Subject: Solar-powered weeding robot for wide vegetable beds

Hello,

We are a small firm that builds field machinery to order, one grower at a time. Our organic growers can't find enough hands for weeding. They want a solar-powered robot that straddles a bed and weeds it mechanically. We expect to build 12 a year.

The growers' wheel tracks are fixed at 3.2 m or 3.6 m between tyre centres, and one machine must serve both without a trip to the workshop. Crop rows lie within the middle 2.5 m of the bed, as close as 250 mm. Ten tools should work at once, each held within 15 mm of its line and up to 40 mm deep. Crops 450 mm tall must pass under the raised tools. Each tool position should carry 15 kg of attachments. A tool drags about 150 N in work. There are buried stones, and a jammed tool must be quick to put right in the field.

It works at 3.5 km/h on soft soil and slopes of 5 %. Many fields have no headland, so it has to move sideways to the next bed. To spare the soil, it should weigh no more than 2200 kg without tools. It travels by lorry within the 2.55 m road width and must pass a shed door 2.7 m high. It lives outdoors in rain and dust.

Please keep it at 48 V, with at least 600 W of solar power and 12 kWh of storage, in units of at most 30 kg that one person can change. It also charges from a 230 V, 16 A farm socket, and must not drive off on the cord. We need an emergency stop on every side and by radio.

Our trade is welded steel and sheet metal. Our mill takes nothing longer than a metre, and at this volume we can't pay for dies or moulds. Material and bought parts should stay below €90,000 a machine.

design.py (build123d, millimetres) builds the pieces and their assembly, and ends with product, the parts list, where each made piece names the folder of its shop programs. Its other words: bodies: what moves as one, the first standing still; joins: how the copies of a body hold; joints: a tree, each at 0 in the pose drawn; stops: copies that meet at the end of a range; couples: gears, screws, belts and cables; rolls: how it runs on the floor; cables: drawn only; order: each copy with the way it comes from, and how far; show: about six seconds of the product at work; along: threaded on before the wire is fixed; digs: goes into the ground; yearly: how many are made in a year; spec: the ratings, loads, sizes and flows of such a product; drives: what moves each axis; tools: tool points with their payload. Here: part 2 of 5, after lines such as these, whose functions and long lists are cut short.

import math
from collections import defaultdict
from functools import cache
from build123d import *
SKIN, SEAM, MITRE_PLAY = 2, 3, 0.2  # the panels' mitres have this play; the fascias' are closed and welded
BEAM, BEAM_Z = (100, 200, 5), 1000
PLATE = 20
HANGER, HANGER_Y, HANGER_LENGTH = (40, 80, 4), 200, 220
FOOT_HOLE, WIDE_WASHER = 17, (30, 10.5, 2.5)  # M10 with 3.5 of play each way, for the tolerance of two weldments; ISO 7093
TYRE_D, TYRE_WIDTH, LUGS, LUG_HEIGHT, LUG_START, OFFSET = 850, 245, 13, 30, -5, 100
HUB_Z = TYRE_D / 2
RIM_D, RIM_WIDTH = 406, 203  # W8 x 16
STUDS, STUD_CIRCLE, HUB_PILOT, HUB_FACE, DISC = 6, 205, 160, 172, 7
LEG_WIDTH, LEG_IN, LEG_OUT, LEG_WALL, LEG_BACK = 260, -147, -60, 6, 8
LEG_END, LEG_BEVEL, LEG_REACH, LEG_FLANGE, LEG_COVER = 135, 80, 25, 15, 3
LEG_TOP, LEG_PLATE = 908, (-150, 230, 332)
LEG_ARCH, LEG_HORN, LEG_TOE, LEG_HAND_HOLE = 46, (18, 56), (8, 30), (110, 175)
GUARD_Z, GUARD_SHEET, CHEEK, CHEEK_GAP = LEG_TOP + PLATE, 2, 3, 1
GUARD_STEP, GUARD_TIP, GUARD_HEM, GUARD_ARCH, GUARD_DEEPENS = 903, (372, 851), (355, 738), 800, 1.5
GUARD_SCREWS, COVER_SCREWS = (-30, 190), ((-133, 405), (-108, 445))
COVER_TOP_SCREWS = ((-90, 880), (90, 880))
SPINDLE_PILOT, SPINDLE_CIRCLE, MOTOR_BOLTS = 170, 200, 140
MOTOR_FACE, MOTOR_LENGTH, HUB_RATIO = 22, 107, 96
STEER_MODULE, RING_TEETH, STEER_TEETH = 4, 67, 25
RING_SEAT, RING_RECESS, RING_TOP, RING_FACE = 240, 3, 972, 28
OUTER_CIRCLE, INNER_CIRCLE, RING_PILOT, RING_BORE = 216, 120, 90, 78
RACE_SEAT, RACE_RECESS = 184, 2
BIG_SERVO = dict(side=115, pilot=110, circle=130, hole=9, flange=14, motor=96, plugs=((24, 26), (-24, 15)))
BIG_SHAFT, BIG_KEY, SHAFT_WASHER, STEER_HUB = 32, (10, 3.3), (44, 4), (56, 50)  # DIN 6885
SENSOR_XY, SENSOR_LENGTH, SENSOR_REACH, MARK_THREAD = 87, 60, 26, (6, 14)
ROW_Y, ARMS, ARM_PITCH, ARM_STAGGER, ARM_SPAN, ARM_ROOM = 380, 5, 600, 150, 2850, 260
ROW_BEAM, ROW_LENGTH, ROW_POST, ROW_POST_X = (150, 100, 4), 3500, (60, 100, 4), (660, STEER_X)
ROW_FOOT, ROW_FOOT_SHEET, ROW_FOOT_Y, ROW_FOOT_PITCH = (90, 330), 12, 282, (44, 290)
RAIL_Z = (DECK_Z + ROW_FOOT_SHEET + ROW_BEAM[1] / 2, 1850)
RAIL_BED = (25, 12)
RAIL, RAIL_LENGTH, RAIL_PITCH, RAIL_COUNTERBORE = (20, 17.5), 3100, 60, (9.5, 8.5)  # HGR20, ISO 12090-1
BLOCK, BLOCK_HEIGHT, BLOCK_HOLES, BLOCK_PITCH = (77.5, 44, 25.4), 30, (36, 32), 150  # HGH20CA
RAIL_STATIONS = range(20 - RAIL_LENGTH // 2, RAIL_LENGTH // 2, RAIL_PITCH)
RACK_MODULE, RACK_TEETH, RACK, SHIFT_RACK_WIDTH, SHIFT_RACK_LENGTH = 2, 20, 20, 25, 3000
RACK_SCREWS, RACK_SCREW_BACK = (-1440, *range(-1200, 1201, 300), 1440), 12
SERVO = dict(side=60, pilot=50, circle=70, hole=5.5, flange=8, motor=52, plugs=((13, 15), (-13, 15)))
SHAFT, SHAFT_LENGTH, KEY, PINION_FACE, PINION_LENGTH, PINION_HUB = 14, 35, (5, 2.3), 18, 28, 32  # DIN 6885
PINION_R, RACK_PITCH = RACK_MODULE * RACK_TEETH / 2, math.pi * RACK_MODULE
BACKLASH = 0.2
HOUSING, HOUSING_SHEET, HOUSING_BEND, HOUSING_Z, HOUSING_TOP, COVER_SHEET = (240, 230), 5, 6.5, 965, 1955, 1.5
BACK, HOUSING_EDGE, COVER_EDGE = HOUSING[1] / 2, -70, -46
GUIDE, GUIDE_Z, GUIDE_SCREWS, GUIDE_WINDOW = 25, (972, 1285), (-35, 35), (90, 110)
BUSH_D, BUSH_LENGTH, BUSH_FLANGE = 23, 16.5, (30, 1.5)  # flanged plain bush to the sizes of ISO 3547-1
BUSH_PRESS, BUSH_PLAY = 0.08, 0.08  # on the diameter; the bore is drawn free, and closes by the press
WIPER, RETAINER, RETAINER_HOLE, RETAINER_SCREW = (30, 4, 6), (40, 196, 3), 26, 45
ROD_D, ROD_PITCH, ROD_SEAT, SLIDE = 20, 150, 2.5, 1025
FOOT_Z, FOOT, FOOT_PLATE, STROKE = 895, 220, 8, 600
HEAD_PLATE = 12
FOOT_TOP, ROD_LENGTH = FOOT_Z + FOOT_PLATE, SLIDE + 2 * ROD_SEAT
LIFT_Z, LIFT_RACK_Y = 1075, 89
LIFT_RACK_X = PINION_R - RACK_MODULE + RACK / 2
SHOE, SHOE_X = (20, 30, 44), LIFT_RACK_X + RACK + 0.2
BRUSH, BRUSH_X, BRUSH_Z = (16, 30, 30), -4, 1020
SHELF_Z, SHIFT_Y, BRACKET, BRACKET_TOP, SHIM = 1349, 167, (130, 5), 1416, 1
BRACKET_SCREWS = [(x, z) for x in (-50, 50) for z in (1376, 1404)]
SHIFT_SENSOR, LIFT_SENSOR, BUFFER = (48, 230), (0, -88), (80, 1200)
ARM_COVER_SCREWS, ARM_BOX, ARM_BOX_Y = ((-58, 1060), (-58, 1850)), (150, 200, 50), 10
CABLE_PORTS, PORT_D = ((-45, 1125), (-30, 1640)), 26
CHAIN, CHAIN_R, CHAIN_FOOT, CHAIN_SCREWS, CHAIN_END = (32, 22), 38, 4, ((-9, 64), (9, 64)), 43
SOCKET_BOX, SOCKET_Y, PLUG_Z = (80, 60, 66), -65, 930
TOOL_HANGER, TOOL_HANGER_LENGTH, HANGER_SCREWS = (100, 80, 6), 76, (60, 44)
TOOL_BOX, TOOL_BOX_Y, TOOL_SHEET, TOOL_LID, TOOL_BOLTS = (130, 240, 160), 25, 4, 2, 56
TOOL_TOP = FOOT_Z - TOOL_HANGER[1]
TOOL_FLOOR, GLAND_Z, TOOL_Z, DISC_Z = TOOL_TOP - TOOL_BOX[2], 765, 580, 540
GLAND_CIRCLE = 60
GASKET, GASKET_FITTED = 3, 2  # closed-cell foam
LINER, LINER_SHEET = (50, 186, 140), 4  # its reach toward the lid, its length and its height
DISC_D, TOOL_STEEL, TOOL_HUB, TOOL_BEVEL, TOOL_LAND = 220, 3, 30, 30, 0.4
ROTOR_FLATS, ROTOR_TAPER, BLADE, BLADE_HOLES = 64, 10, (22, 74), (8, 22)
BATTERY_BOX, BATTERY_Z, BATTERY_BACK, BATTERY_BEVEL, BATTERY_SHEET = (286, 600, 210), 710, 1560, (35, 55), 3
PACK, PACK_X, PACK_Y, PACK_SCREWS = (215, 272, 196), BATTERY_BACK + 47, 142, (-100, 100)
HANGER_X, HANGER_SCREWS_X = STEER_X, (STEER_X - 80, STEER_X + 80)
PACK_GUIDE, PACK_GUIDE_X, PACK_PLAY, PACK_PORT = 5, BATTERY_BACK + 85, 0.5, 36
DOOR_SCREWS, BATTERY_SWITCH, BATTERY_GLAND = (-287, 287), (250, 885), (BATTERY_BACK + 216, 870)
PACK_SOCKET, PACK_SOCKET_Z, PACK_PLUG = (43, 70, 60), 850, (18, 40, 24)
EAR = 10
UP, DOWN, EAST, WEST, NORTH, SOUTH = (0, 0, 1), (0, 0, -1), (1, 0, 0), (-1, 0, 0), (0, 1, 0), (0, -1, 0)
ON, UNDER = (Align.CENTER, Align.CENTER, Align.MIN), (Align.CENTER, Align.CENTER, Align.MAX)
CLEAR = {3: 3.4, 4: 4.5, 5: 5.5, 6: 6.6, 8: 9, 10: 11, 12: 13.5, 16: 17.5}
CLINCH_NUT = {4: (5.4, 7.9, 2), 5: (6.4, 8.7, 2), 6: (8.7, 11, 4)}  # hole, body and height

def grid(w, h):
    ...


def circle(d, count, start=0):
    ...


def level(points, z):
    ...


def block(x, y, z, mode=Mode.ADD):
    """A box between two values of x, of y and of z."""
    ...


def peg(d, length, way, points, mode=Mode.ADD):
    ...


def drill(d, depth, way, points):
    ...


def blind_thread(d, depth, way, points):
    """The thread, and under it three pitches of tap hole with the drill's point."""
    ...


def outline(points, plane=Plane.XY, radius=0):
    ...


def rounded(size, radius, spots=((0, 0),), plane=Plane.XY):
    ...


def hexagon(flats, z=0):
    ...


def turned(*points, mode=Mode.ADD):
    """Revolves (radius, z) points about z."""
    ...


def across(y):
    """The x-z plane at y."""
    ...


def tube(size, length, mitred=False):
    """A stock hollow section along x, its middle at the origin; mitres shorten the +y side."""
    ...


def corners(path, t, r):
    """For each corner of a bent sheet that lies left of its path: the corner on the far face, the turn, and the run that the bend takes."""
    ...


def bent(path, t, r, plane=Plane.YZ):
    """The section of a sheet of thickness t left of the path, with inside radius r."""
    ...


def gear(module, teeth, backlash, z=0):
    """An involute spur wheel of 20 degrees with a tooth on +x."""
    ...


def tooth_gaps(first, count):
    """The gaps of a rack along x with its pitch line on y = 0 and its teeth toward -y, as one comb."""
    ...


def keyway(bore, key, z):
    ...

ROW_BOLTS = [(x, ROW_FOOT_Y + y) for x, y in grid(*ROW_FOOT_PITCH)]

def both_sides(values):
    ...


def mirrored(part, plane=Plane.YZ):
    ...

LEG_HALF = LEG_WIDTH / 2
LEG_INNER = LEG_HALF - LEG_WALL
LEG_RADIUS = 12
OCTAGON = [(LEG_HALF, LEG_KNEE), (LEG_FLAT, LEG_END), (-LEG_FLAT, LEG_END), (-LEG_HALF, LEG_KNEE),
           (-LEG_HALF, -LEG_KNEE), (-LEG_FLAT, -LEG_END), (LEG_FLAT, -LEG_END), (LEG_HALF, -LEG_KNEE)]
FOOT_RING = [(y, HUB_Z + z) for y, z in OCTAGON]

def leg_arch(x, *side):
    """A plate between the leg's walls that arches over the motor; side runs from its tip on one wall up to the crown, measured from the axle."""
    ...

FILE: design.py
@cache
def make_leg_back():
    edge, taper = LEG_INNER - LEG_HORN[0], LEG_HORN[1]  # a horn runs down each wall past the hood's shoulder and tapers out below the axle
    with BuildPart() as back:
        extrude(leg_arch(LEG_OUT, (LEG_INNER, -LEG_ARCH), (edge, taper - LEG_ARCH), (edge, LEG_ARCH)), LEG_BACK, dir=WEST)
        extrude(rounded((64, 120), 16, [(0, LEG_TOP)], Plane.YZ.offset(LEG_OUT)), -LEG_BACK, mode=Mode.SUBTRACT)  # cable way
    return back.part


@cache
def make_leg_web():
    """It closes the leg's box down to the hood's shoulder, and runs out on each wall in a slim toe."""
    wide, high = LEG_HAND_HOLE
    with BuildPart() as web:
        extrude(leg_arch(LEG_IN, (LEG_INNER, LEG_ARCH), (LEG_INNER - LEG_TOE[0], LEG_ARCH + LEG_TOE[1])), LEG_WALL, dir=EAST)
        extrude(rounded((wide, 2 * high), 30, [(0, HUB_Z)], Plane.YZ.offset(LEG_IN)), LEG_WALL, mode=Mode.SUBTRACT)  # a hand's way to the motor's terminal box
        drill(5, LEG_WALL, EAST, [(LEG_IN, y, z) for y, z in COVER_TOP_SCREWS])
    return web.part


@cache
def make_leg_flange():
    with BuildPart() as flange:
        extrude(outline([(z, y) for y, z in OCTAGON], radius=LEG_RADIUS + LEG_WALL), LEG_FLANGE)
        drill(SPINDLE_PILOT, LEG_FLANGE, UP, [(0, 0, 0)])
        drill(CLEAR[12], LEG_FLANGE, UP, level(circle(SPINDLE_CIRCLE, 8, 22.5), 0))
    return flange.part


CABLE_SLOT, CABLE_SLOT_X = (104, 60), -16
TOOLING_HOLES = circle(RING_SEAT + 18, 2)  # under the slewing gear


def leg_top_blank():
    with BuildPart() as plate:
        block(LEG_PLATE[:2], (-LEG_PLATE[2] / 2, LEG_PLATE[2] / 2), (0, PLATE))
        extrude(rounded(CABLE_SLOT, 24, [(CABLE_SLOT_X, 0)]), PLATE, mode=Mode.SUBTRACT)
    return plate.part


@cache
def make_leg_top():
    w = LEG_PLATE[2]
    with BuildPart() as plate:
        add(leg_top_blank())
        drill(RING_SEAT, RING_RECESS, DOWN, [(0, 0, PLATE)])
        drill(10, PLATE, UP, level(circle(OUTER_CIRCLE, 8, 22.5), 0))
        drill(CLEAR[6], PLATE, UP, level(TOOLING_HOLES, 0))
        for side in (-1, 1):
            blind_thread(5, 10, (0, -side, 0), [(x, side * w / 2, PLATE / 2) for x in GUARD_SCREWS])
    return plate.part


@cache
def make_leg_cover():
    face, tab, inner = LEG_IN - LEG_COVER, (HUB_Z - 36, HUB_Z + 36), LEG_HALF - LEG_WALL
    with BuildPart() as cover:
        with BuildSketch(Plane.YZ.offset(face)) as sheet:
            Polygon((LEG_HALF, LEG_TOP - 0.5), (-LEG_HALF, LEG_TOP - 0.5), *FOOT_RING[4:], align=None)
            fillet(sheet.vertices().filter_by_position(Axis.Y, 0, HUB_Z), LEG_RADIUS + LEG_WALL)
            with Locations((-LEG_HALF, HUB_Z), (LEG_HALF, HUB_Z)):
                Rectangle(36, tab[1] - tab[0] + 8, mode=Mode.SUBTRACT)  # bend relief
        extrude(amount=LEG_COVER)
        reach = COVER_SCREWS[1][0] + 12
        extrude(bent([(reach, inner), (face, inner), (face, -inner), (reach, -inner)], LEG_COVER, LEG_COVER, Plane.XY.offset(tab[0])), tab[1] - tab[0], dir=UP)
        for side in (-1, 1):
            drill(CLINCH_NUT[5][0], LEG_COVER, (0, -side, 0), [(x, side * inner, z) for x, z in COVER_SCREWS])
        drill(CLEAR[5], LEG_COVER, EAST, [(face, y, z) for y, z in COVER_TOP_SCREWS])
    return cover.part


GUARD_ROOT = LEG_PLATE[2] / 2 + GUARD_SHEET
GUARD_EDGE = [GUARD_HEM, GUARD_TIP, (GUARD_ROOT, GUARD_STEP), (GUARD_ROOT, GUARD_Z)]
INBOARD_EDGE = [tuple(tip + (hem - tip) * GUARD_DEEPENS for tip, hem in zip(GUARD_TIP, GUARD_HEM)), *GUARD_EDGE[1:]]


@cache
def make_guard_wing():
    x0, x1, _ = LEG_PLATE
    with BuildPart() as wing:
        extrude(bent(INBOARD_EDGE, GUARD_SHEET, GUARD_SHEET, Plane.YZ.offset(x0)), x1 - x0, dir=EAST)
        hem = Vector(x1, *GUARD_HEM) - Vector(x0, *INBOARD_EDGE[0])  # it deepens inboard, and is cut square to the sheet
        split(bisect_by=Plane(origin=(x1, *GUARD_HEM), z_dir=hem.cross(hem.cross(Vector(EAST)))), keep=Keep.TOP)
        drill(CLEAR[5], GUARD_SHEET, SOUTH, [(x, GUARD_ROOT, LEG_TOP + PLATE / 2) for x in GUARD_SCREWS])
    return wing.part


@cache
def make_guard_twin_wing():
    return mirrored(make_guard_wing(), Plane.XZ)


@cache
def make_guard_side():
    with BuildPart() as side:
        extrude(outline([(0, GUARD_ARCH), *GUARD_EDGE, *[(-y, z) for y, z in reversed(GUARD_EDGE)]], Plane.YZ, GUARD_SHEET), GUARD_SHEET / 2, both=True)
    return side.part


@cache
def make_guard_cheek():
    """Closes the guard's inboard side. It belongs to the leg, so that the guard draws off outward and frees the wheel."""
    edge = [(far.X, min(far.Y, LEG_TOP)) for far, _, _ in corners(INBOARD_EDGE, GUARD_SHEET + CHEEK_GAP, 0)[2]]
    foot = edge[0][1] + (GUARD_ARCH - GUARD_HEM[1]) * (edge[0][0] - LEG_HALF) / GUARD_HEM[0]
    with BuildPart() as cheek:
        extrude(outline([*edge, (LEG_HALF, LEG_TOP), (LEG_HALF, foot)], Plane.YZ), CHEEK / 2, both=True)
        fillet(cheek.edges().filter_by(Axis.X).filter_by_position(Axis.Y, GUARD_ROOT, GUARD_TIP[0]), CHEEK)
    return cheek.part


# Wheel and its drive. z is the axle, pointing outward, with z = 0 under the steering axis for the drive and in the tyre's mid-plane for tyre and rim.

@cache
def make_tyre():
    bead, half, tread, seat = RIM_D / 2, TYRE_WIDTH / 2, TYRE_D / 2, RIM_WIDTH / 2

    def carcass(crown, shoulder, half, seat, bead):
        with BuildSketch(Plane.XZ, mode=Mode.PRIVATE) as section:
            with BuildLine():
                for s in (-1, 1):
                    Line((bead, s * seat), (RIM_D / 2 + 18, s * seat))
                    ThreePointArc((RIM_D / 2 + 18, s * seat), (295, s * half), (shoulder[0], s * shoulder[1]))
                ThreePointArc(shoulder, (crown, 0), (shoulder[0], -shoulder[1]))
                Line((bead, -seat), (bead, seat))
            make_face()
        return section.sketch

    spine, flank = [(70, -36), (-18, 62), (-66, 165)], 38  # a lug's middle line at its root: round the tyre, across it
    with BuildPart(mode=Mode.PRIVATE) as lug:
        with BuildSketch(Plane.YZ.offset(tread - 100)):
            with BuildLine():
                front, back = ([(y + s * flank * ny, z + s * flank * nz) for (y, z), (ny, nz) in zip(spine, ((0.65, 0.76), (0.83, 0.56), (0.96, 0.28)))] for s in (1, -1))
                ThreePointArc(*front)
                ThreePointArc(*back)
                Line(front[0], back[0])
                Line(front[2], back[2])
            make_face()
        extrude(amount=104, taper=14)
        with BuildSketch(Plane.XZ):
            with BuildLine():
                Polyline((tread - 22, 13 - half), (334, 13 - half), (334, half - 13), (tread - 22, half - 13))
                ThreePointArc((tread - 22, half - 13), (tread, 0), (tread - 22, 13 - half))
            make_face()
        revolve(axis=Axis.Z, mode=Mode.INTERSECT)
    with BuildPart() as tyre:
        revolve(carcass(tread - LUG_HEIGHT, (tread - 52, 94), half, seat, bead), Axis.Z)
        for side in (-1, 1):  # the rib round each bead
            turned(*[(bead + r, side * (seat + z)) for r, z in ((32, 0), (38, 13), (44, 15), (52, 6))])
        with PolarLocations(0, LUGS, LUG_START):
            add(lug.part)
        with PolarLocations(0, LUGS, LUG_START + 180 / LUGS):
            add(lug.part.mirror(Plane.XY))
        revolve(carcass(tread - LUG_HEIGHT - 14, (tread - 64, 83), half - 11, seat - 20, bead - 5), Axis.Z, mode=Mode.SUBTRACT)
    return tyre.part


@cache
def make_rim():
    bead, seat, face = RIM_D / 2, RIM_WIDTH / 2, HUB_FACE - OFFSET
    flank = [(bead - 19, 40), (bead, 62), (bead, seat), (bead + 18, seat), (bead + 23, seat + 12)]
    with BuildPart() as rim:
        revolve(bent([(r, -z) for r, z in reversed(flank)] + flank, 4, 2, Plane.XZ), Axis.Z)
        revolve(bent([(HUB_PILOT / 2 + 0.5, face), (134, face), (166, face - 24), (176, face - 55)], DISC, 14, Plane.XZ), Axis.Z)
        drill(19, DISC, UP, level(circle(STUD_CIRCLE, STUDS), face))
        peg(10, 34, (0, 0.5, 1), [(0, 5 - bead, 70)])  # valve
    return rim.part


WHEEL_NUT, STUD_LENGTH = 22, 48


@cache
def make_wheel_nut():
    with BuildPart() as nut:
        extrude(hexagon(24), WHEEL_NUT)
        turned((0, 0), (17, 0), (17, 4), (12, 7), (0, 7))
        drill(18, WHEEL_NUT, UP, [(0, 0, 0)])
    return nut.part


SPINDLE_FACE = LEG_REACH + LEG_FLANGE
SPINDLE_CORE = [(65, 62), (65, 76), (80, 76), (80, 100), (65, 100), (65, 112), (80, 112), (80, 136), (50, 136), (50, 150)]  # with the main bearings


@cache
def make_hub_spindle():
    pilot = SPINDLE_PILOT / 2 - 0.03
    with BuildPart() as spindle:
        turned((14, MOTOR_FACE + 4), (50, MOTOR_FACE + 4), (50, MOTOR_FACE), (pilot - 1, MOTOR_FACE), (pilot, MOTOR_FACE + 1), (pilot, SPINDLE_FACE),
               (114, SPINDLE_FACE), (114, 62), *SPINDLE_CORE, (14, 150))
        drill(12, 20, UP, level(circle(SPINDLE_CIRCLE, 8, 22.5), SPINDLE_FACE))
        drill(8, 20, UP, level(circle(MOTOR_BOLTS, 2, 90), MOTOR_FACE))
    return spindle.part


@cache
def make_hub_housing():
    with BuildPart() as hub:
        turned((0, 176), (12.1, 176), (12.1, 150.1), *[(r + 0.1, z + (0.1 if k in (0, 1, 2, 5, 6) else -0.1)) for k, (r, z) in enumerate(reversed(SPINDLE_CORE[1:]))],
               (65.1, 64), (106, 64), (106, HUB_FACE - 14), (122, HUB_FACE - 14), (122, HUB_FACE), (HUB_PILOT / 2, HUB_FACE),
               (HUB_PILOT / 2, HUB_FACE + 14), (HUB_PILOT / 2 - 2, HUB_FACE + 16), (0, HUB_FACE + 16))
        peg(18, STUD_LENGTH, UP, level(circle(STUD_CIRCLE, STUDS), HUB_FACE))  # M18 x 1.5 on a 205 circle
        bolts = [*circle(130, 3, 14), *circle(130, 3, 46), *circle(92, 3, 30)]  # the cover's, in three groups
        peg(13, 8, UP, level(bolts, HUB_FACE + 16))
        drill(7, 4, DOWN, level(bolts, HUB_FACE + 24))
        drill(18, 2, DOWN, [(0, 0, HUB_FACE + 16)])  # sunk oil plug
    return hub.part


MOTOR_REAR = MOTOR_FACE - MOTOR_LENGTH
BRAKE_REAR = MOTOR_REAR - 34


@cache
def make_wheel_stator():
    with BuildPart() as stator:
        turned((12.6, MOTOR_REAR), (76, MOTOR_REAR), (80, MOTOR_REAR + 4), (80, MOTOR_FACE), (49.95, MOTOR_FACE), (49.95, MOTOR_FACE + 3.5), (12.6, MOTOR_FACE + 3.5),
               (12.6, MOTOR_FACE - 12), (45.5, MOTOR_FACE - 12), (45.5, MOTOR_REAR + 14), (12.6, MOTOR_REAR + 14))
        block((-102, -70), (-42, 42), (MOTOR_REAR - 34, MOTOR_REAR + 10))  # terminal box
        drill(CLEAR[8], MOTOR_LENGTH, UP, level(circle(MOTOR_BOLTS, 2, 90), MOTOR_REAR))
    return stator.part


@cache
def make_wheel_rotor():
    with BuildPart() as rotor:
        turned((0, BRAKE_REAR - 14), (6, BRAKE_REAR - 14), (6, BRAKE_REAR), (12.5, BRAKE_REAR), (12.5, MOTOR_REAR + 14.1), (20, MOTOR_REAR + 14.1), (20, MOTOR_REAR + 20),
               (45, MOTOR_REAR + 20), (45, MOTOR_FACE - 18), (20, MOTOR_FACE - 18), (20, MOTOR_FACE - 12.1), (12.5, MOTOR_FACE - 12.1), (12.5, 140), (12, 140), (12, 174), (0, 174))
    return rotor.part


@cache
def make_wheel_brake():
    with BuildPart() as brake:
        turned((12.7, MOTOR_REAR), (60, MOTOR_REAR), (60, MOTOR_REAR - 5), (54, MOTOR_REAR - 5), (54, MOTOR_REAR - 11), (60, MOTOR_REAR - 11), (60, BRAKE_REAR), (12.7, BRAKE_REAR))
        drill(5, 12, UP, level(circle(90, 2), BRAKE_REAR))  # for the release screws
    return brake.part


@cache
def make_wheel_encoder():
    with BuildPart() as encoder:
        turned((6.2, BRAKE_REAR), (29, BRAKE_REAR), (29, BRAKE_REAR - 18), (0, BRAKE_REAR - 18), (0, BRAKE_REAR - 15), (6.2, BRAKE_REAR - 15))
    return encoder.part


# Steering

RING_FLOOR, RACE_R, RACE_Z = GUARD_Z - RING_RECESS, 90, 955
CORNER_Z = BEAM_Z - PLATE
RACE_TOP = CORNER_Z + RACE_RECESS
HOME_MARK = [(SENSOR_XY, SENSOR_XY, RING_TOP)]  # a screw's head stands here, in the sensor's range; the ring itself stays out of it


@cache
def make_slewing_gear():
    seat = RING_SEAT / 2 - 0.05
    with BuildPart() as ring:
        extrude(gear(STEER_MODULE, RING_TEETH, BACKLASH, RING_TOP), RING_FACE, dir=DOWN)
        turned((0, RING_FLOOR), (seat - 1, RING_FLOOR), (seat, RING_FLOOR + 1), (seat, RING_TOP), (0, RING_TOP))
        turned((0, RING_FLOOR), (RACE_R, RING_FLOOR), (RACE_R, RACE_Z - 7), (RACE_R + 7, RACE_Z), (RACE_R, RACE_Z + 7), (RACE_R, RING_TOP), (0, RING_TOP), mode=Mode.SUBTRACT)
        drill(CLEAR[10], RING_TOP - RING_FLOOR, DOWN, level(circle(OUTER_CIRCLE, 8, 22.5), RING_TOP))
        drill(17.5, 11, DOWN, level(circle(OUTER_CIRCLE, 8, 22.5), RING_TOP))
        drill(*MARK_THREAD, DOWN, HOME_MARK)
    return ring.part


@cache
def make_slewing_race():
    r, pilot = RACE_R - 0.05, RING_PILOT / 2 - 0.03
    with BuildPart() as ring:
        turned((RING_BORE / 2 + 14, 938), (r, 938), (r, RACE_Z - 7), (r + 7, RACE_Z), (r, RACE_Z + 7), (r, RACE_TOP), (pilot, RACE_TOP), (pilot, RACE_TOP + 4),
               (pilot - 1, RACE_TOP + 5), (RING_BORE / 2, RACE_TOP + 5), (RING_BORE / 2, 952))
        drill(12, 24, DOWN, level(circle(INNER_CIRCLE, 8, 22.5), RACE_TOP))
    return ring.part


def servo(size, shaft, gearhead, motor, driver):
    """A servo's case: flange on z = 0, planetary head, motor, then brake, encoder and driver with sockets for power and CAN."""
    side, flange = size["side"], size["flange"]
    with BuildPart() as case:
        extrude(rounded((side, side), side / 7), flange)
        peg(size["pilot"] - 0.06, 3, DOWN, [(0, 0, 0)])
        peg(side - 4, gearhead, UP, [(0, 0, 0)])
        for z, length, flats in ((gearhead, motor, size["motor"]), (gearhead + motor, driver, size["motor"] + 6)):
            with BuildSketch(Plane.XY.offset(z)):
                Rectangle(flats, flats)
                Rectangle(side - 3, side - 3, rotation=45, mode=Mode.INTERSECT)
            extrude(amount=length)
        for x, d in size["plugs"]:
            peg(d, 10, UP, [(x, 0, gearhead + motor + driver)])
        drill(size["hole"], flange, UP, level(circle(size["circle"], 4, 45), 0))
        drill(shaft + 6.1, 33.1, UP, [(0, 0, -3)])
    return case.part


def servo_shaft(d, key, shoulder, end):
    turned((0, end), (d / 2 - 0.5, end), (d / 2 - 0.01, end + 0.5), (d / 2 - 0.01, shoulder), (d / 2 + 3, shoulder), (d / 2 + 3, 30), (0, 30))
    block((0, d / 2 + key[1] - 0.3), (0.01 - key[0] / 2, key[0] / 2 - 0.01), (end + 2, shoulder - 2))


STEER_SERVO, LIFT_SERVO, SHIFT_SERVO = (145, 150, 50), (75, 115, 36), (60, 115, 36)
STEER_SHAFT_END = RING_TOP - RING_FACE + 1 - BEAM_Z


@cache
def make_steering_servo():
    return servo(BIG_SERVO, BIG_SHAFT, *STEER_SERVO)


@cache
def make_steering_shaft():
    with BuildPart() as shaft:
        servo_shaft(BIG_SHAFT, BIG_KEY, STEER_SHAFT_END - 1 + STEER_HUB[1], STEER_SHAFT_END)
        drill(8, 19, UP, [(0, 0, STEER_SHAFT_END)])
    return shaft.part


@cache
def make_steering_pinion():
    with BuildPart() as pinion:
        extrude(gear(STEER_MODULE, STEER_TEETH, BACKLASH), RING_FACE)
        r, hub, length = BIG_SHAFT / 2, STEER_HUB[0] / 2, STEER_HUB[1]
        turned((0, 0), (hub, 0), (hub, length - 0.5), (hub - 0.5, length), (0, length))
        turned((0, 0), (r + 0.5, 0), (r, 0.5), (r, length - 0.5), (r + 0.5, length), (0, length), mode=Mode.SUBTRACT)
        keyway(BIG_SHAFT, BIG_KEY, (0, length))
    return pinion.part


@cache
def make_shaft_washer():
    with BuildPart() as washer:
        peg(*SHAFT_WASHER, DOWN, [(0, 0, 0)])
        drill(CLEAR[8], SHAFT_WASHER[1], DOWN, [(0, 0, 0)])
    return washer.part


@cache
def make_home_sensor(reach):
    """Its lock nut is set so that the face lies `reach` under the seat."""
    with BuildPart() as sensor:
        peg(12, SENSOR_LENGTH, UP, [(0, 0, -reach)])
        extrude(hexagon(17), 4)
    return sensor.part


# Rows

RACK_Y, RAIL_Y = SHIFT_Y + PINION_R, BACK + BLOCK_HEIGHT
ROW_FACE = RAIL_Y + RAIL_BED[1]
ROW_BEAM_Y = ROW_FACE + ROW_BEAM[0] / 2
ROW_TOP = RAIL_Z[0] + ROW_BEAM[1] / 2
END_STOP, END_STOP_STUD, END_STOP_Y, OVERRUN = (30, 20), 10, 88, 3  # the arm's housing meets it 3 past the controller's limit, 20 short of battery box and tray
STOP_ANGLE, STOP_ANGLE_LENGTH, END_STOP_SCREWS = (75, 100, 8), 60, (28, 58)
END_STOP_X = ARM_SPAN / 2 + HOUSING[0] / 2 + OVERRUN + END_STOP[1]
ROW_VENT = 9


def row_beam(lower):
    face, top, wall = -ROW_BEAM[0] / 2, ROW_BEAM[1] / 2, ROW_BEAM[2]
    with BuildPart() as beam:
        tube(ROW_BEAM, ROW_LENGTH)
        drill(5, wall, NORTH, [(x, face, 0) for x in RAIL_STATIONS])
        if lower:
            drill(6, wall, NORTH, [(x, face, 0) for x in both_sides([END_STOP_X + u for u in END_STOP_SCREWS])])
            drill(6, wall, DOWN, [(x, RACK_Y + RACK_SCREW_BACK - ROW_BEAM_Y, top) for x in RACK_SCREWS])
            drill(8, wall, DOWN, [(0, SHIFT_SENSOR[1] - ROW_BEAM_Y, top)])
    return beam.part


@cache
def make_lower_row_beam():
    return row_beam(True)


@cache
def make_upper_row_beam():
    return row_beam(False)


@cache
def make_row_cap():
    """Keeps the beam's end square, so that the beam hands its torque to the post."""
    w, h, wall = ROW_BEAM
    with BuildPart() as cap:
        extrude(rounded((w - wall, h - wall), 1.5 * wall), wall)
        drill(ROW_VENT, wall, UP, [(0, 3 * wall - h / 2, 0)])
    return cap.part


ROW_POST_LENGTH = RAIL_Z[1] - RAIL_Z[0] + ROW_BEAM[1]


@cache
def make_row_post():
    with BuildPart() as post:
        tube(ROW_POST, ROW_POST_LENGTH)
        drill(ROW_VENT, ROW_POST[2], NORTH, [(15 - ROW_POST_LENGTH / 2, -ROW_POST[0] / 2, 0)])  # drain
    return post.part


@cache
def make_row_foot():
    with BuildPart() as foot:
        extrude(rounded(ROW_FOOT, 8, [(0, ROW_FOOT_Y)]), ROW_FOOT_SHEET)
        drill(FOOT_HOLE, ROW_FOOT_SHEET, UP, level(ROW_BOLTS, 0))
    return foot.part


@cache
def make_rail_bed():
    """A setting jig holds both beds of a row in one plane within 0.05, while steel-filled epoxy under them takes up the weldment's bow."""
    w, t = RAIL_BED
    with BuildPart() as bed:
        Box(RAIL_LENGTH, w, t, align=ON)
        drill(CLEAR[6], t, DOWN, [(x, 0, t) for x in RAIL_STATIONS])
    return bed.part


def rail_section(play=0):
    """Its foot lies on y = 0, and the balls run on both flanks of its waist."""
    half, h = RAIL[0] / 2 + play, RAIL[1] + play
    flank = [(0, half), (-6, half), (-8, half - 3), (-11, half - 3), (-13.5, half), (1.5 - h, half), (-h, half - 1.5)]
    return outline([*flank, *[(y, -z) for y, z in reversed(flank)]], Plane.YZ)


@cache
def make_rail():
    with BuildPart() as rail:
        extrude(rail_section(), RAIL_LENGTH / 2, both=True)
        drill(6, RAIL[1], NORTH, [(x, -RAIL[1], 0) for x in RAIL_STATIONS])
        drill(*RAIL_COUNTERBORE, NORTH, [(x, -RAIL[1], 0) for x in RAIL_STATIONS])
    return rail.part


@cache
def make_rail_block():
    length, w, depth = BLOCK
    with BuildPart() as bearing:
        block((-length / 2, length / 2), (-BLOCK_HEIGHT, depth - BLOCK_HEIGHT), (-w / 2, w / 2))
        extrude(rail_section(0.03), length / 2, both=True, mode=Mode.SUBTRACT)
        drill(5, 6, NORTH, [(x, -BLOCK_HEIGHT, z) for x, z in grid(*BLOCK_HOLES)])
    return bearing.part


@cache
def make_shift_rack():
    with BuildPart() as bar:
        block((-SHIFT_RACK_LENGTH / 2, SHIFT_RACK_LENGTH / 2), (-RACK_MODULE, SHIFT_RACK_WIDTH - RACK_MODULE), (0, RACK))
        half = int(SHIFT_RACK_LENGTH / 2 / RACK_PITCH) - 1
        extrude(tooth_gaps(-half * RACK_PITCH, 2 * half + 1), RACK, dir=UP, mode=Mode.SUBTRACT)
        drill(CLEAR[6], RACK, DOWN, [(x, RACK_SCREW_BACK, RACK) for x in RACK_SCREWS])
        drill(11, 7, DOWN, [(x, RACK_SCREW_BACK, RACK) for x in RACK_SCREWS])
    return bar.part


@cache
def make_stop_bracket():
    """A length of rolled angle. Its foot lies along x on the beam, and its long leg stands in the housing's way."""
    foot, leg, t = STOP_ANGLE
    with BuildPart() as angle:
        extrude(outline([(0, 0), (foot, 0), (foot, t), (t, t), (t, leg), (0, leg)]), STOP_ANGLE_LENGTH / 2, both=True)
        drill(CLEAR[6], t, NORTH, [(x, 0, 0) for x in END_STOP_SCREWS])
        drill(8, t, EAST, [(0, ROW_FACE - END_STOP_Y, 0)])
    return angle.part


@cache
def make_end_stop():
    r, h = END_STOP[0] / 2, END_STOP[1]
    with BuildPart() as stop:
        turned((0, -END_STOP_STUD), (4, -END_STOP_STUD), (4, 0), (r, 0), (r, h - 2), (r - 2, h), (0, h))
    return stop.part


# Carriage. The origin is under the middle of the arm at the ground.

HALF = HOUSING[0] / 2
INSIDE = (HALF - HOUSING_SHEET, BACK - HOUSING_SHEET)
RODS = grid(ROD_PITCH, ROD_PITCH)
SERVO_BOLTS = circle(SERVO["circle"], 4, 45)
SHOE_SCREWS = [(SHOE_X, LIFT_Z + s * 12) for s in (-1, 1)]
BRUSH_SCREWS = [(BRUSH_X, BRUSH_Z + s * 8) for s in (-1, 1)]
RETAINER_SCREWS = grid(ROD_PITCH, 2 * RETAINER_SCREW)
SERVO_HOLE = SERVO["pilot"] + 0.3
ARM_BOX_SCREWS = [(s * (ARM_BOX[0] / 2 + EAR), ARM_BOX_Y - 20) for s in (-1, 1)]
CABLE_NOTCH = (-56, 44)
BLOCKS = [(s * BLOCK_PITCH / 2, z) for z in RAIL_Z for s in (-1, 1)]
BLOCK_SCREWS = [(x + u, z + v) for x, z in BLOCKS for u, v in grid(*BLOCK_HOLES)]

@cache
def make_arm_housing():
    with BuildPart() as housing:
        extrude(bent([(HALF, HOUSING_EDGE), (HALF, BACK), (-HALF, BACK), (-HALF, HOUSING_EDGE)], HOUSING_SHEET, HOUSING_BEND, Plane.XY.offset(HOUSING_Z)), HOUSING_TOP - HOUSING_Z, dir=UP)
        back = lambda d, spots: drill(d, HOUSING_SHEET, SOUTH, [(x, BACK, z) for x, z in spots])
        back(CLEAR[5], BLOCK_SCREWS)
        back(SERVO_HOLE, [(0, LIFT_Z)])
        back(5, [(x, LIFT_Z + z) for x, z in SERVO_BOLTS])
        back(CLEAR[5], SHOE_SCREWS + BRUSH_SCREWS + BRACKET_SCREWS)
        back(PORT_D, CABLE_PORTS)
        for side in (-1, 1):
            drill(CLEAR[6], HOUSING_SHEET, (-side, 0, 0), [(side * HALF, y, z + GUIDE / 2) for y in GUIDE_SCREWS for z in GUIDE_Z])
            drill(5, HOUSING_SHEET, (-side, 0, 0), [(side * HALF, y, z) for y, z in ARM_COVER_SCREWS])
        drill(4, HOUSING_SHEET, WEST, [(HALF, *BUFFER)])
    return housing.part


@cache
def make_arm_cover():
    t, x, front = COVER_SHEET, HALF + COVER_SHEET, -BACK - 2 * COVER_SHEET - 0.5
    top = HOUSING_TOP + t
    with BuildPart() as cover:
        extrude(bent([(-x, COVER_EDGE), (-x, front), (x, front), (x, COVER_EDGE)], t, t, Plane.XY.offset(HOUSING_Z)), HOUSING_TOP - HOUSING_Z - 5, dir=UP)
        extrude(bent([(BACK, top), (front, top), (front, HOUSING_TOP - 20)], t, t), HALF - 3, both=True)
        for side in (-1, 1):
            drill(CLEAR[5], t, (-side, 0, 0), [(side * x, y, z) for y, z in ARM_COVER_SCREWS])
        drill(CLEAR[4], t, DOWN, level(ARM_BOX_SCREWS, top))
        extrude(rounded((62, 22), 8, [(-30, 92)], Plane.XY.offset(top)), -t, mode=Mode.SUBTRACT)
    return cover.part


GUIDE_OUTLINE = [(-INSIDE[0], -INSIDE[1]), (INSIDE[0], -INSIDE[1]), (INSIDE[0], INSIDE[1] - 6), (INSIDE[0] - 6, INSIDE[1]), (CABLE_NOTCH[1], INSIDE[1]), (CABLE_NOTCH[1], 70),
                 (CABLE_NOTCH[0], 70), (CABLE_NOTCH[0], INSIDE[1]), (6 - INSIDE[0], INSIDE[1]), (-INSIDE[0], INSIDE[1] - 6)]
GUIDE_CORNER = 9


@cache
def make_guide_plate():
    with BuildPart() as plate:
        with BuildSketch() as shape:
            Polygon(*GUIDE_OUTLINE, align=None)
            fillet(shape.vertices().filter_by_position(Axis.Y, 69, 71), GUIDE_CORNER)
            RectangleRounded(*GUIDE_WINDOW, GUIDE_CORNER, mode=Mode.SUBTRACT)
        extrude(amount=GUIDE)
        drill(BUSH_D, GUIDE, UP, level(RODS, 0))
        drill(WIPER[0], WIPER[1] + BUSH_FLANGE[1], UP, level(RODS, 0))  # takes the bush's flange, and the wiper under it
        blind_thread(5, 12, UP, level(RETAINER_SCREWS, 0))
        drill(12, GUIDE, UP, [(*LIFT_SENSOR, 0)])  # M12 x 1
        blind_thread(5, 10, DOWN, [(x, -y, GUIDE) for x, y in CHAIN_SCREWS])
        for side in (-1, 1):
            blind_thread(6, 14, (-side, 0, 0), [(side * INSIDE[0], y, GUIDE / 2) for y in GUIDE_SCREWS])
    return plate.part


@cache
def make_bush():
    r, bore, rim, flange = (BUSH_D + BUSH_PRESS) / 2, (ROD_D + BUSH_PRESS + BUSH_PLAY) / 2, BUSH_FLANGE[0] / 2 - 0.1, BUSH_FLANGE[1]
    with BuildPart() as bush:
        turned((bore + 0.5, 0), (rim, 0), (rim, flange), (r, flange), (r, BUSH_LENGTH - 0.8), (r - 0.5, BUSH_LENGTH), (bore, BUSH_LENGTH), (bore, 0.5))
    return bush.part


@cache
def make_wiper():
    """Its lip points down, and is drawn as tight as it is off the rod."""
    (d, h, over_lip), rod = WIPER, ROD_D / 2
    with BuildPart() as wiper:
        turned((rod + 1, h), (d / 2, h), (d / 2, 0), (rod + 2, 0), (rod + 0.5, h - over_lip), (rod - 0.2, h - over_lip), (rod + 1, 1))
    return wiper.part


@cache
def make_bush_retainer():
    """Shuts two wipers and the flanges of their bushes in the guide plate."""
    t = RETAINER[2]
    with BuildPart() as strip:
        extrude(rounded(RETAINER, 10), t)
        drill(RETAINER_HOLE, t, UP, [(0, s * ROD_PITCH / 2, 0) for s in (-1, 1)])
        drill(CLEAR[5], t, UP, [(0, s * RETAINER_SCREW, 0) for s in (-1, 1)])
    return strip.part


@cache
def make_rack_brush():
    """Sweeps the lift rack's teeth before they reach the pinion."""
    w, depth, h = BRUSH
    with BuildPart() as brush:
        Box(w, h, depth, align=UNDER)
        block((0, PINION_R - RACK_MODULE - BRUSH_X - 0.3), (3 - h / 2, h / 2 - 3), (1 - depth, LIFT_RACK_Y + RACK / 2 - INSIDE[1]))
        drill(5, 14, DOWN, [(0, z - BRUSH_Z, 0) for _, z in BRUSH_SCREWS])
    return brush.part


@cache
def make_rack_shoe():
    w, depth, h = SHOE
    with BuildPart() as shoe:
        extrude(outline([(-w / 2, 3 - h / 2), (1 - w / 2, -h / 2), (w / 2, -h / 2), (w / 2, h / 2), (1 - w / 2, h / 2), (-w / 2, h / 2 - 3)]), -depth)
        blind_thread(5, 14, DOWN, [(0, z - LIFT_Z, 0) for _, z in SHOE_SCREWS])
    return shoe.part


@cache
def make_shift_bracket():
    w, t = BRACKET
    with BuildPart() as bracket:
        extrude(bent([(BACK + SHIM, BRACKET_TOP), (BACK + SHIM, SHELF_Z - t), (SHIFT_SENSOR[1] + 14, SHELF_Z - t)], t, t), w / 2, both=True)
        drill(5, t, NORTH, [(x, BACK + SHIM, z) for x, z in BRACKET_SCREWS])
        drill(SERVO_HOLE, t, DOWN, [(0, SHIFT_Y, SHELF_Z)])
        drill(5, t, DOWN, [(x, SHIFT_Y + y, SHELF_Z) for x, y in SERVO_BOLTS])
        drill(12, t, DOWN, [(*SHIFT_SENSOR, SHELF_Z)])  # M12 x 1
    return bracket.part


@cache
def make_bracket_shim():
    """Picked from 0.5 to 1.5 thick to set the shift pinion's mesh."""
    low = SHELF_Z + BRACKET[1]
    with BuildPart() as shim:
        extrude(rounded((BRACKET[0], BRACKET_TOP - low), 3, [(0, (BRACKET_TOP + low) / 2)], across(BACK)), -SHIM)
        drill(CLEAR[5], SHIM, NORTH, [(x, BACK, z) for x, z in BRACKET_SCREWS])
    return shim.part


@cache
def make_lift_servo():
    return servo(SERVO, SHAFT, *LIFT_SERVO)


@cache
def make_shift_servo():
    return servo(SERVO, SHAFT, *SHIFT_SERVO)


@cache
def make_arm_shaft():
    with BuildPart() as shaft:
        servo_shaft(SHAFT, KEY, PINION_LENGTH - SHAFT_LENGTH, -SHAFT_LENGTH)
    return shaft.part


SET_SCREW_Z = (PINION_FACE + PINION_LENGTH) / 2


@cache
def make_arm_pinion():
    r = SHAFT / 2
    with BuildPart() as pinion:
        extrude(gear(RACK_MODULE, RACK_TEETH, BACKLASH), PINION_FACE)
        turned((0, 0), (PINION_HUB / 2, 0), (PINION_HUB / 2, PINION_LENGTH - 0.5), (PINION_HUB / 2 - 0.5, PINION_LENGTH), (0, PINION_LENGTH))
        turned((0, 0), (r + 0.5, 0), (r, 0.5), (r, PINION_LENGTH - 0.5), (r + 0.5, PINION_LENGTH), (0, PINION_LENGTH), mode=Mode.SUBTRACT)
        keyway(SHAFT, KEY, (0, PINION_LENGTH))
        drill(5, PINION_HUB / 2, WEST, [(PINION_HUB / 2, 0, SET_SCREW_Z)])
    return pinion.part


@cache
def make_buffer():
    with BuildPart() as buffer:
        turned((0, -HOUSING_SHEET), (2, -HOUSING_SHEET), (2, 0), (7.5, 0), (7, 15), (0, 15))
    return buffer.part


@cache
def make_grommet(d, t):
    r = d / 2
    with BuildPart() as grommet:
        turned((r - 2.5, 2), (r + 2, 2), (r + 2, 0), (r, 0), (r, -t), (r + 1, -t), (r - 0.5, -t - 2), (r - 2.5, -t - 2))
    return grommet.part


@cache
def make_arm_box():
    with BuildPart() as box:
        extrude(rounded(ARM_BOX, 10, [(0, ARM_BOX_Y)]), ARM_BOX[2])
        extrude(rounded((2 * EAR + 8, 20), 5, ARM_BOX_SCREWS), 3)
        drill(CLEAR[4], 3, UP, level(ARM_BOX_SCREWS, 0))
        peg(20, 14, UP, [(0, 0, ARM_BOX[2])])
    return box.part


# Lift

HANGER_BOLTS = grid(*HANGER_SCREWS)
SOCKET_SCREWS = [(s * 25, SOCKET_Y) for s in (-1, 1)]
RACK_TIE, TIE_THREAD, ROD_THREAD = [(LIFT_RACK_X, LIFT_RACK_Y)], 17, 22


@cache
def make_rod():
    r = ROD_D / 2
    with BuildPart() as rod:
        turned((0, 0), (r - 0.5, 0), (r, 0.5), (r, ROD_LENGTH - 0.5), (r - 0.5, ROD_LENGTH), (0, ROD_LENGTH))
        blind_thread(10, ROD_THREAD, UP, [(0, 0, 0)])
        blind_thread(10, ROD_THREAD, DOWN, [(0, 0, ROD_LENGTH)])
    return rod.part


LIFT_TEETH = 104
LIFT_FIRST = LIFT_Z - FOOT_TOP - SLIDE / 2 - 4.5 * RACK_PITCH  # a gap faces the pinion; the ends stay plain
LIFT_GAPS = (LIFT_FIRST, LIFT_FIRST + LIFT_TEETH * RACK_PITCH)


@cache
def make_lift_rack():
    with BuildPart() as bar:
        block((-SLIDE / 2, SLIDE / 2), (-RACK_MODULE, RACK - RACK_MODULE), (-RACK / 2, RACK / 2))
        extrude(tooth_gaps(LIFT_FIRST + RACK_PITCH / 2, LIFT_TEETH), RACK / 2, both=True, mode=Mode.SUBTRACT)
        for side in (-1, 1):
            blind_thread(8, TIE_THREAD, (-side, 0, 0), [(side * SLIDE / 2, RACK / 2 - RACK_MODULE, 0)])
    return bar.part


@cache
def foot_blank():
    with BuildPart() as plate:
        extrude(rounded((FOOT, FOOT), 8), FOOT_PLATE)
        drill(CLEAR[10], FOOT_PLATE, UP, level(RODS, 0))
        drill(CLEAR[8], FOOT_PLATE, UP, level(RACK_TIE, 0))
        drill(CLEAR[4], FOOT_PLATE, UP, level(HANGER_BOLTS, 0))
        drill(CLEAR[6], FOOT_PLATE, UP, level(SOCKET_SCREWS, 0))
        drill(5, FOOT_PLATE, UP, level(CHAIN_SCREWS, 0))
    return plate.part


@cache
def make_foot_plate():
    with BuildPart() as plate:
        add(foot_blank())
        drill(ROD_D, ROD_SEAT, DOWN, level(RODS, FOOT_PLATE))  # H7 seats hold the h6 rods to the bushes' pattern
    return plate.part


HEAD_TOOLING = circle(130, 2)


@cache
def head_blank():
    edge, rear, notch = ROD_PITCH / 2 + 16, LIFT_RACK_Y + 14, (CABLE_NOTCH[0], LIFT_RACK_X - 16)
    with BuildPart() as plate:
        extrude(outline([(-edge, -edge), (edge, -edge), (edge, rear), (notch[1], rear), (notch[1], 70), (notch[0], 70), (notch[0], rear), (-edge, rear)], radius=6), HEAD_PLATE)
        extrude(rounded((90, 80), 20, [(0, -10)]), HEAD_PLATE, mode=Mode.SUBTRACT)
        drill(CLEAR[10], HEAD_PLATE, UP, level(RODS, 0))
        drill(CLEAR[8], HEAD_PLATE, UP, level(RACK_TIE, 0))
        drill(CLEAR[6], HEAD_PLATE, UP, level(HEAD_TOOLING, 0))
    return plate.part


@cache
def make_head_plate():
    with BuildPart() as plate:
        add(head_blank())
        drill(ROD_D, ROD_SEAT, UP, level(RODS, 0))
    return plate.part


COLLAR = (40, 15)


@cache
def make_collar():
    with BuildPart() as collar:
        turned((ROD_D / 2, 0), (COLLAR[0] / 2, 0), (COLLAR[0] / 2, COLLAR[1]), (ROD_D / 2, COLLAR[1]))
        block((0, COLLAR[0]), (-0.8, 0.8), (0, COLLAR[1]), Mode.SUBTRACT)
    return collar.part


# The chain stands in a U, from the foot plate up, over and down to the lower guide plate. Its length that rolls is drawn round, with the cables
CHAIN_END_TOP = GUIDE_Z[0] + GUIDE + CHAIN_END
CHAIN_RUN = CHAIN_END_TOP + STROKE / 2 - FOOT_TOP  # this much stays straight over the whole stroke


def chain(length):
    """An end bracket and the straight links above it."""
    w, depth = CHAIN
    with BuildPart() as links:
        block((-w / 2, w / 2), (CHAIN_R - depth / 2, CHAIN_R + depth / 2), (0, length))
        block((-w / 2, w / 2), (CHAIN_R, CHAIN_SCREWS[0][1] + 8), (0, CHAIN_FOOT))
        block((3 - w / 2, w / 2 - 3), (CHAIN_R - depth / 2 + 3, CHAIN_R + depth / 2 - 3), (0, length), Mode.SUBTRACT)
        block((3 - w / 2, w / 2 - 3), (CHAIN_R - depth, CHAIN_R), (0, min(60, length - 10)), Mode.SUBTRACT)  # the lead's way out
        for z in range(70, int(length) - 20, 30):
            block((3 - w / 2, w / 2 - 3), (CHAIN_R - depth, CHAIN_R + depth), (z, z + 14), Mode.SUBTRACT)
        drill(CLEAR[5], CHAIN_FOOT, UP, level(CHAIN_SCREWS, 0))
    return links.part


@cache
def make_cable_chain():
    return chain(CHAIN_RUN)


@cache
def make_chain_end():
    return chain(CHAIN_END)


SOCKET_FACE, PLUG_LENGTH = SOCKET_Y - SOCKET_BOX[1] / 2, 62


@cache
def make_socket_box():
    with BuildPart() as box:
        extrude(rounded(SOCKET_BOX, 5, [(0, SOCKET_Y)]), SOCKET_BOX[2])
        drill(6, 12, UP, level(SOCKET_SCREWS, 0))
        drill(28, 14, NORTH, [(0, SOCKET_FACE, PLUG_Z - FOOT_TOP)])  # M28 x 1.5
        heads = [(s * 22, SOCKET_Y + SOCKET_BOX[1] / 2, SOCKET_BOX[2] - 20) for s in (-1, 1)]
        peg(10, 3, NORTH, heads)
        drill(4, 3, NORTH, heads)
    return box.part


@cache
def make_socket_flap():
    """Stands open over the plug."""
    z = PLUG_Z - FOOT_TOP + 25
    with BuildPart() as flap:
        block((-15, 15), (SOCKET_FACE, SOCKET_FACE - 14), (z, z + 8))
        peg(50, 5, UP, [(0, SOCKET_FACE - 33, z)])
    return flap.part


@cache
def make_tool_plug():
    with BuildPart() as plug:
        turned((0, -12), (14, -12), (14, 0), (23, 0), (23, 14), (19, 16), (17, 42), (9, 52), (7, PLUG_LENGTH), (0, PLUG_LENGTH))
    return plug.part


# Tool

TOOL_SCREWS = grid(TOOL_BOLTS, TOOL_BOLTS)  # a key reaches those in the roof through the motor's holes in the floor
LID_X = TOOL_BOX[0] / 2 - TOOL_LID - GASKET_FITTED
TOOL_RIM, MOTOR_PILOT = 24, 40
GLAND_SPOTS = [(x, GLAND_Z + z) for x, z in circle(GLAND_CIRCLE, 3, 30)]
LID_SCREWS = grid(TOOL_BOX[1] - 32, TOOL_BOX[2] - 30)
TOOL_MIDDLE = TOOL_TOP - TOOL_BOX[2] / 2


@cache
def make_tool_hanger():
    w, h, wall = TOOL_HANGER
    with BuildPart() as hanger:
        tube(TOOL_HANGER, TOOL_HANGER_LENGTH)
        drill(4, wall, DOWN, [(y, x, h / 2) for x, y in HANGER_BOLTS])
        drill(6, wall, UP, [(y, x, -h / 2) for x, y in TOOL_SCREWS])
    return hanger.part


@cache
def make_tool_box():
    w, length, h = TOOL_BOX
    with BuildPart() as box:
        extrude(bent([(LID_X, h), (-w / 2, h), (-w / 2, 0), (LID_X, 0)], TOOL_SHEET, TOOL_SHEET, across(TOOL_BOX_Y)), length / 2, both=True)
        drill(CLEAR[6], TOOL_SHEET, DOWN, level(TOOL_SCREWS, h))
        drill(MOTOR_PILOT + 0.3, TOOL_SHEET, UP, [(0, 0, 0)])
        drill(CLEAR[6], TOOL_SHEET, UP, level(TOOL_SCREWS, 0))
    return box.part


@cache
def make_heat_liner():
    """Lies under the gearmotor, and spreads its heat over the floor and the back of the sealed box."""
    (reach, length, h), back = LINER, TOOL_SHEET - TOOL_BOX[0] / 2
    with BuildPart() as liner:
        extrude(bent([(back, h), (back, 0), (reach, 0)], LINER_SHEET, 1.25 * LINER_SHEET, across(TOOL_BOX_Y)), length / 2, both=True)
        drill(MOTOR_PILOT + 0.5, LINER_SHEET, UP, [(0, 0, 0)])
        drill(CLEAR[6], LINER_SHEET, UP, level(TOOL_SCREWS, 0))
    return liner.part


def box_end(depth, height, t, r, flange):
    """The end of a folded box: a wall on y = 0 from x = -depth, with a flange on x = 0 for the lid's screws."""
    bevel = 0.6 * r  # clears the box's bends
    extrude(bent([(0, -flange), (0, 0), (-depth, 0)], t, r, Plane.XY), height / 2, both=True)
    for side in (-1, 1):
        extrude(outline([(-depth, side * height / 2), (bevel - depth, side * height / 2), (-depth, side * (height / 2 - bevel))], Plane.XZ), t, both=True, mode=Mode.SUBTRACT)


def tool_box_end(gland):
    with BuildPart() as end:
        box_end(TOOL_BOX[0] / 2 + LID_X - TOOL_SHEET - 0.2, TOOL_BOX[2] - 2 * TOOL_SHEET - 0.4, TOOL_SHEET, TOOL_SHEET, TOOL_RIM)
        drill(4, TOOL_SHEET, WEST, [(0, y - TOOL_BOX[1] / 2, z) for y, z in LID_SCREWS[2:]])
        if gland:
            drill(16.5, TOOL_SHEET, SOUTH, [(-LID_X, 0, GLAND_Z - TOOL_MIDDLE)])  # EN 50262 hole for an M16 gland
            drill(3, TOOL_SHEET, SOUTH, [(x - LID_X, 0, z - TOOL_MIDDLE) for x, z in GLAND_SPOTS])
    return end.part


@cache
def make_tool_box_end():
    return tool_box_end(False)


@cache
def make_tool_gland_end():
    return tool_box_end(True)


@cache
def make_tool_lid():
    with BuildPart() as lid:
        extrude(rounded(TOOL_BOX[1:], 4, plane=Plane.YZ), TOOL_LID)
        drill(CLEAR[4], TOOL_LID, EAST, [(0, y, z) for y, z in LID_SCREWS])
    return lid.part


def gasket(size, rim, screws):
    """A frame of foam, self-adhesive on the lid's side, drawn as thick as it is before the screws squeeze it."""
    with BuildPart() as frame:
        extrude(rounded(size, 4), GASKET)
        extrude(rounded([v - 2 * r for v, r in zip(size, rim)], 4), GASKET, mode=Mode.SUBTRACT)
        drill(CLEAR[4], GASKET, UP, level(screws, 0))
    return frame.part


@cache
def make_lid_gasket():
    return gasket(TOOL_BOX[1:], (TOOL_RIM, 10), LID_SCREWS)


GLAND_THREAD, GLAND_NUT = 10, 4.5


@cache
def make_gland():
    with BuildPart() as gland:
        extrude(hexagon(19), 3.5)
        turned((0, -GLAND_THREAD), (8, -GLAND_THREAD), (8, 1), (7.6, 1), (7.6, 5.5), (10.6, 6.5), (10.6, 19), (7.6, 25), (0, 25))
        drill(6.2, GLAND_THREAD + 25, UP, [(0, 0, -GLAND_THREAD)])  # drawn tight on its cable
    return gland.part


@cache
def make_gland_nut():
    with BuildPart() as nut:
        extrude(hexagon(22), GLAND_NUT)
        drill(16, GLAND_NUT, UP, [(0, 0, 0)])
    return nut.part


SPINDLE_SEAT, THIN_NUT = TOOL_FLOOR + TOOL_SHEET + LINER_SHEET, 8


def tool_thread(z):
    """The spindle's thread for a tool at z. Drag screws the hub up against its lock nut, which is set to 60 N m."""
    return z + 4 - SPINDLE_SEAT, z + TOOL_HUB + THIN_NUT - SPINDLE_SEAT


@cache
def make_tool_motor():
    with BuildPart() as motor:
        extrude(rounded((76, 76), 8), 60)
        peg(MOTOR_PILOT, 8, DOWN, [(0, 0, 0)])
        peg(57, 82, NORTH, [(0, 38, 31)])
        drill(6, 12, UP, level(TOOL_SCREWS, 0))
        drill(20.1, 58.1, UP, [(0, 0, -8)])
    return motor.part


@cache
def make_tool_spindle(z):
    tip, shoulder = tool_thread(z)
    with BuildPart() as spindle:
        turned((0, tip), (7, tip), (8, tip + 1), (8, shoulder), (10, shoulder), (10, 50), (0, 50))
    return spindle.part


DISC_BOSS = (32, TOOL_HUB - TOOL_STEEL)
BOSS_PILOT, BOSS_RELIEF = (22, 2), (17, 8)  # the pilot ends inside the disc, and the thread begins clear of the weld


def disc_blank():
    with BuildPart() as disc:
        Cylinder(DISC_D / 2, TOOL_STEEL, align=ON)
        drill(BOSS_PILOT[0] + 0.3, TOOL_STEEL, UP, [(0, 0, 0)])
        drill(36, TOOL_STEEL, UP, level(circle(DISC_D + 20, 10), 0))
    return disc.part


@cache
def make_disc():
    r, run = DISC_D / 2, (TOOL_STEEL - TOOL_LAND) / math.tan(math.radians(TOOL_BEVEL))
    with BuildPart() as disc:
        add(disc_blank())
        turned((r, TOOL_LAND), (r + 1, TOOL_LAND), (r + 1, TOOL_STEEL), (r - run, TOOL_STEEL), mode=Mode.SUBTRACT)
    return disc.part


@cache
def make_disc_boss():
    (d, h), (pilot, low), (relief, depth) = DISC_BOSS, BOSS_PILOT, BOSS_RELIEF
    with BuildPart() as boss:
        turned((relief / 2, -low), (pilot / 2 - 0.5, -low), (pilot / 2, 0.5 - low), (pilot / 2, 0), (d / 2, 0), (d / 2, h), (8, h), (8, depth + 0.3), (relief / 2, depth))
    return boss.part


def rotor_face(k):
    """The top edge of the rotor's face k: x along it, y up the face, z out of it."""
    lean = math.radians(ROTOR_TAPER)
    return Rot(0, 0, 60 * k) * Plane(origin=(0, ROTOR_FLATS / 2 - TOOL_HUB * math.tan(lean), TOOL_HUB), x_dir=WEST, z_dir=(0, math.cos(lean), math.sin(lean))).location


@cache
def make_rotor_hub():
    with BuildPart() as hub:
        extrude(hexagon(ROTOR_FLATS), TOOL_HUB, taper=ROTOR_TAPER)
        drill(16, TOOL_HUB, UP, [(0, 0, 0)])
        for k in range(6):
            face = Plane(rotor_face(k))
            blind_thread(5, 9, -face.z_dir, [face.from_local_coords((0, -y, 0)) for y in BLADE_HOLES])
    return hub.part


BLADE_EDGE = ((-BLADE[0] / 2, -36), (BLADE[0] / 2 - 4, -BLADE[1]))  # it leads in the direction that tightens the hub


def blade_blank():
    w, length = BLADE
    with BuildPart() as blade:
        with BuildSketch() as shape:
            Polygon((-w / 2, 0), *BLADE_EDGE, (w / 2, -length), (w / 2, 0), align=None)
            fillet(shape.vertices().group_by(Axis.Y)[-1], 6)
        extrude(amount=TOOL_STEEL)
        drill(CLEAR[5], TOOL_STEEL, UP, [(0, -y, 0) for y in BLADE_HOLES])
    return blade.part


@cache
def make_blade():
    a, b = Vector(*BLADE_EDGE[0]), Vector(*BLADE_EDGE[1])
    with BuildPart() as blade:
        add(blade_blank())
        along = (b - a).normalized()
        slope = Vector(along.Y, -along.X) * math.sin(math.radians(TOOL_BEVEL)) + Vector(0, 0, math.cos(math.radians(TOOL_BEVEL)))
        split(bisect_by=Plane(origin=a + Vector(0, 0, TOOL_LAND), z_dir=slope), keep=Keep.BOTTOM)
    return blade.part


# Battery box

BATTERY_FRONT, BATTERY_TOP = BATTERY_BACK + BATTERY_BOX[0], BATTERY_Z + BATTERY_BOX[2]
BATTERY_PATH = [(BATTERY_FRONT, BATTERY_TOP), (BATTERY_BACK, BATTERY_TOP), (BATTERY_BACK, BATTERY_Z + BATTERY_BEVEL[1]),
                (BATTERY_BACK + BATTERY_BEVEL[0], BATTERY_Z), (BATTERY_FRONT, BATTERY_Z)]
PACK_FOOT_X, DOOR_SCREW_X, DOOR_LIP = PACK_X + PACK[0] + 7, BATTERY_FRONT - 9, 20
DOOR_X = BATTERY_FRONT + 2 * SKIN + 0.5
PACK_FEET = [(PACK_FOOT_X, s * PACK_Y + y) for s in (-1, 1) for y in PACK_SCREWS]
DOOR_NOTCH = 14  # in the door's lower lip, round each of the packs' nuts
PACK_WALL, PACK_CABLE_X = BATTERY_BACK + BATTERY_SHEET, PACK_X - 15
PACK_SOCKET_SCREWS = [(s * (PACK_SOCKET[1] / 2 - 8), PACK_SOCKET_Z) for s in (-1, 1)]


@cache
def make_battery_box():
    with BuildPart() as box:
        extrude(bent(BATTERY_PATH, BATTERY_SHEET, BATTERY_SHEET, Plane.XZ), BATTERY_BOX[1] / 2, both=True)
        drill(CLEAR[8], BATTERY_SHEET, DOWN, [(x, y, BATTERY_TOP) for x in HANGER_SCREWS_X for y in (-HANGER_Y, HANGER_Y)])
        drill(PACK_PORT, BATTERY_SHEET, DOWN, [(PACK_CABLE_X, y, BATTERY_TOP) for y in (-PACK_Y, PACK_Y)])
        drill(CLEAR[5], BATTERY_SHEET, EAST, [(BATTERY_BACK, s * PACK_Y + y, z) for s in (-1, 1) for y, z in PACK_SOCKET_SCREWS])
        drill(CLINCH_NUT[6][0], BATTERY_SHEET, UP, level(PACK_FEET, BATTERY_Z))
        drill(CLINCH_NUT[5][0], BATTERY_SHEET, UP, [(DOOR_SCREW_X, y, BATTERY_Z) for y in DOOR_SCREWS])
    return box.part


@cache
def make_battery_end():
    with BuildPart() as end:
        extrude(outline(BATTERY_PATH, Plane.XZ), BATTERY_SHEET / 2, both=True)
        fillet(end.edges().filter_by(Axis.Y).filter_by_position(Axis.X, 0, BATTERY_FRONT - 1), 2 * BATTERY_SHEET)
    return end.part


@cache
def make_battery_gland_end():
    with BuildPart() as end:
        add(make_battery_end())
        drill(20.5, BATTERY_SHEET, SOUTH, [(BATTERY_GLAND[0], BATTERY_SHEET / 2, BATTERY_GLAND[1])])  # EN 50262 hole for an M20 gland
    return end.part


CONDUIT, CONDUIT_FITTING = 14, 24


@cache
def make_conduit_fitting():
    with BuildPart() as fitting:
        extrude(hexagon(24), 5)
        turned((0, -GLAND_THREAD), (10, -GLAND_THREAD), (10, CONDUIT_FITTING), (0, CONDUIT_FITTING))
        extrude(hexagon(22, 9), 12)
        drill(CONDUIT + 0.2, GLAND_THREAD + CONDUIT_FITTING, UP, [(0, 0, -GLAND_THREAD)])
    return fitting.part


@cache
def make_conduit_nut():
    with BuildPart() as nut:
        extrude(hexagon(24), GLAND_NUT)
        drill(20, GLAND_NUT, UP, [(0, 0, 0)])
    return nut.part
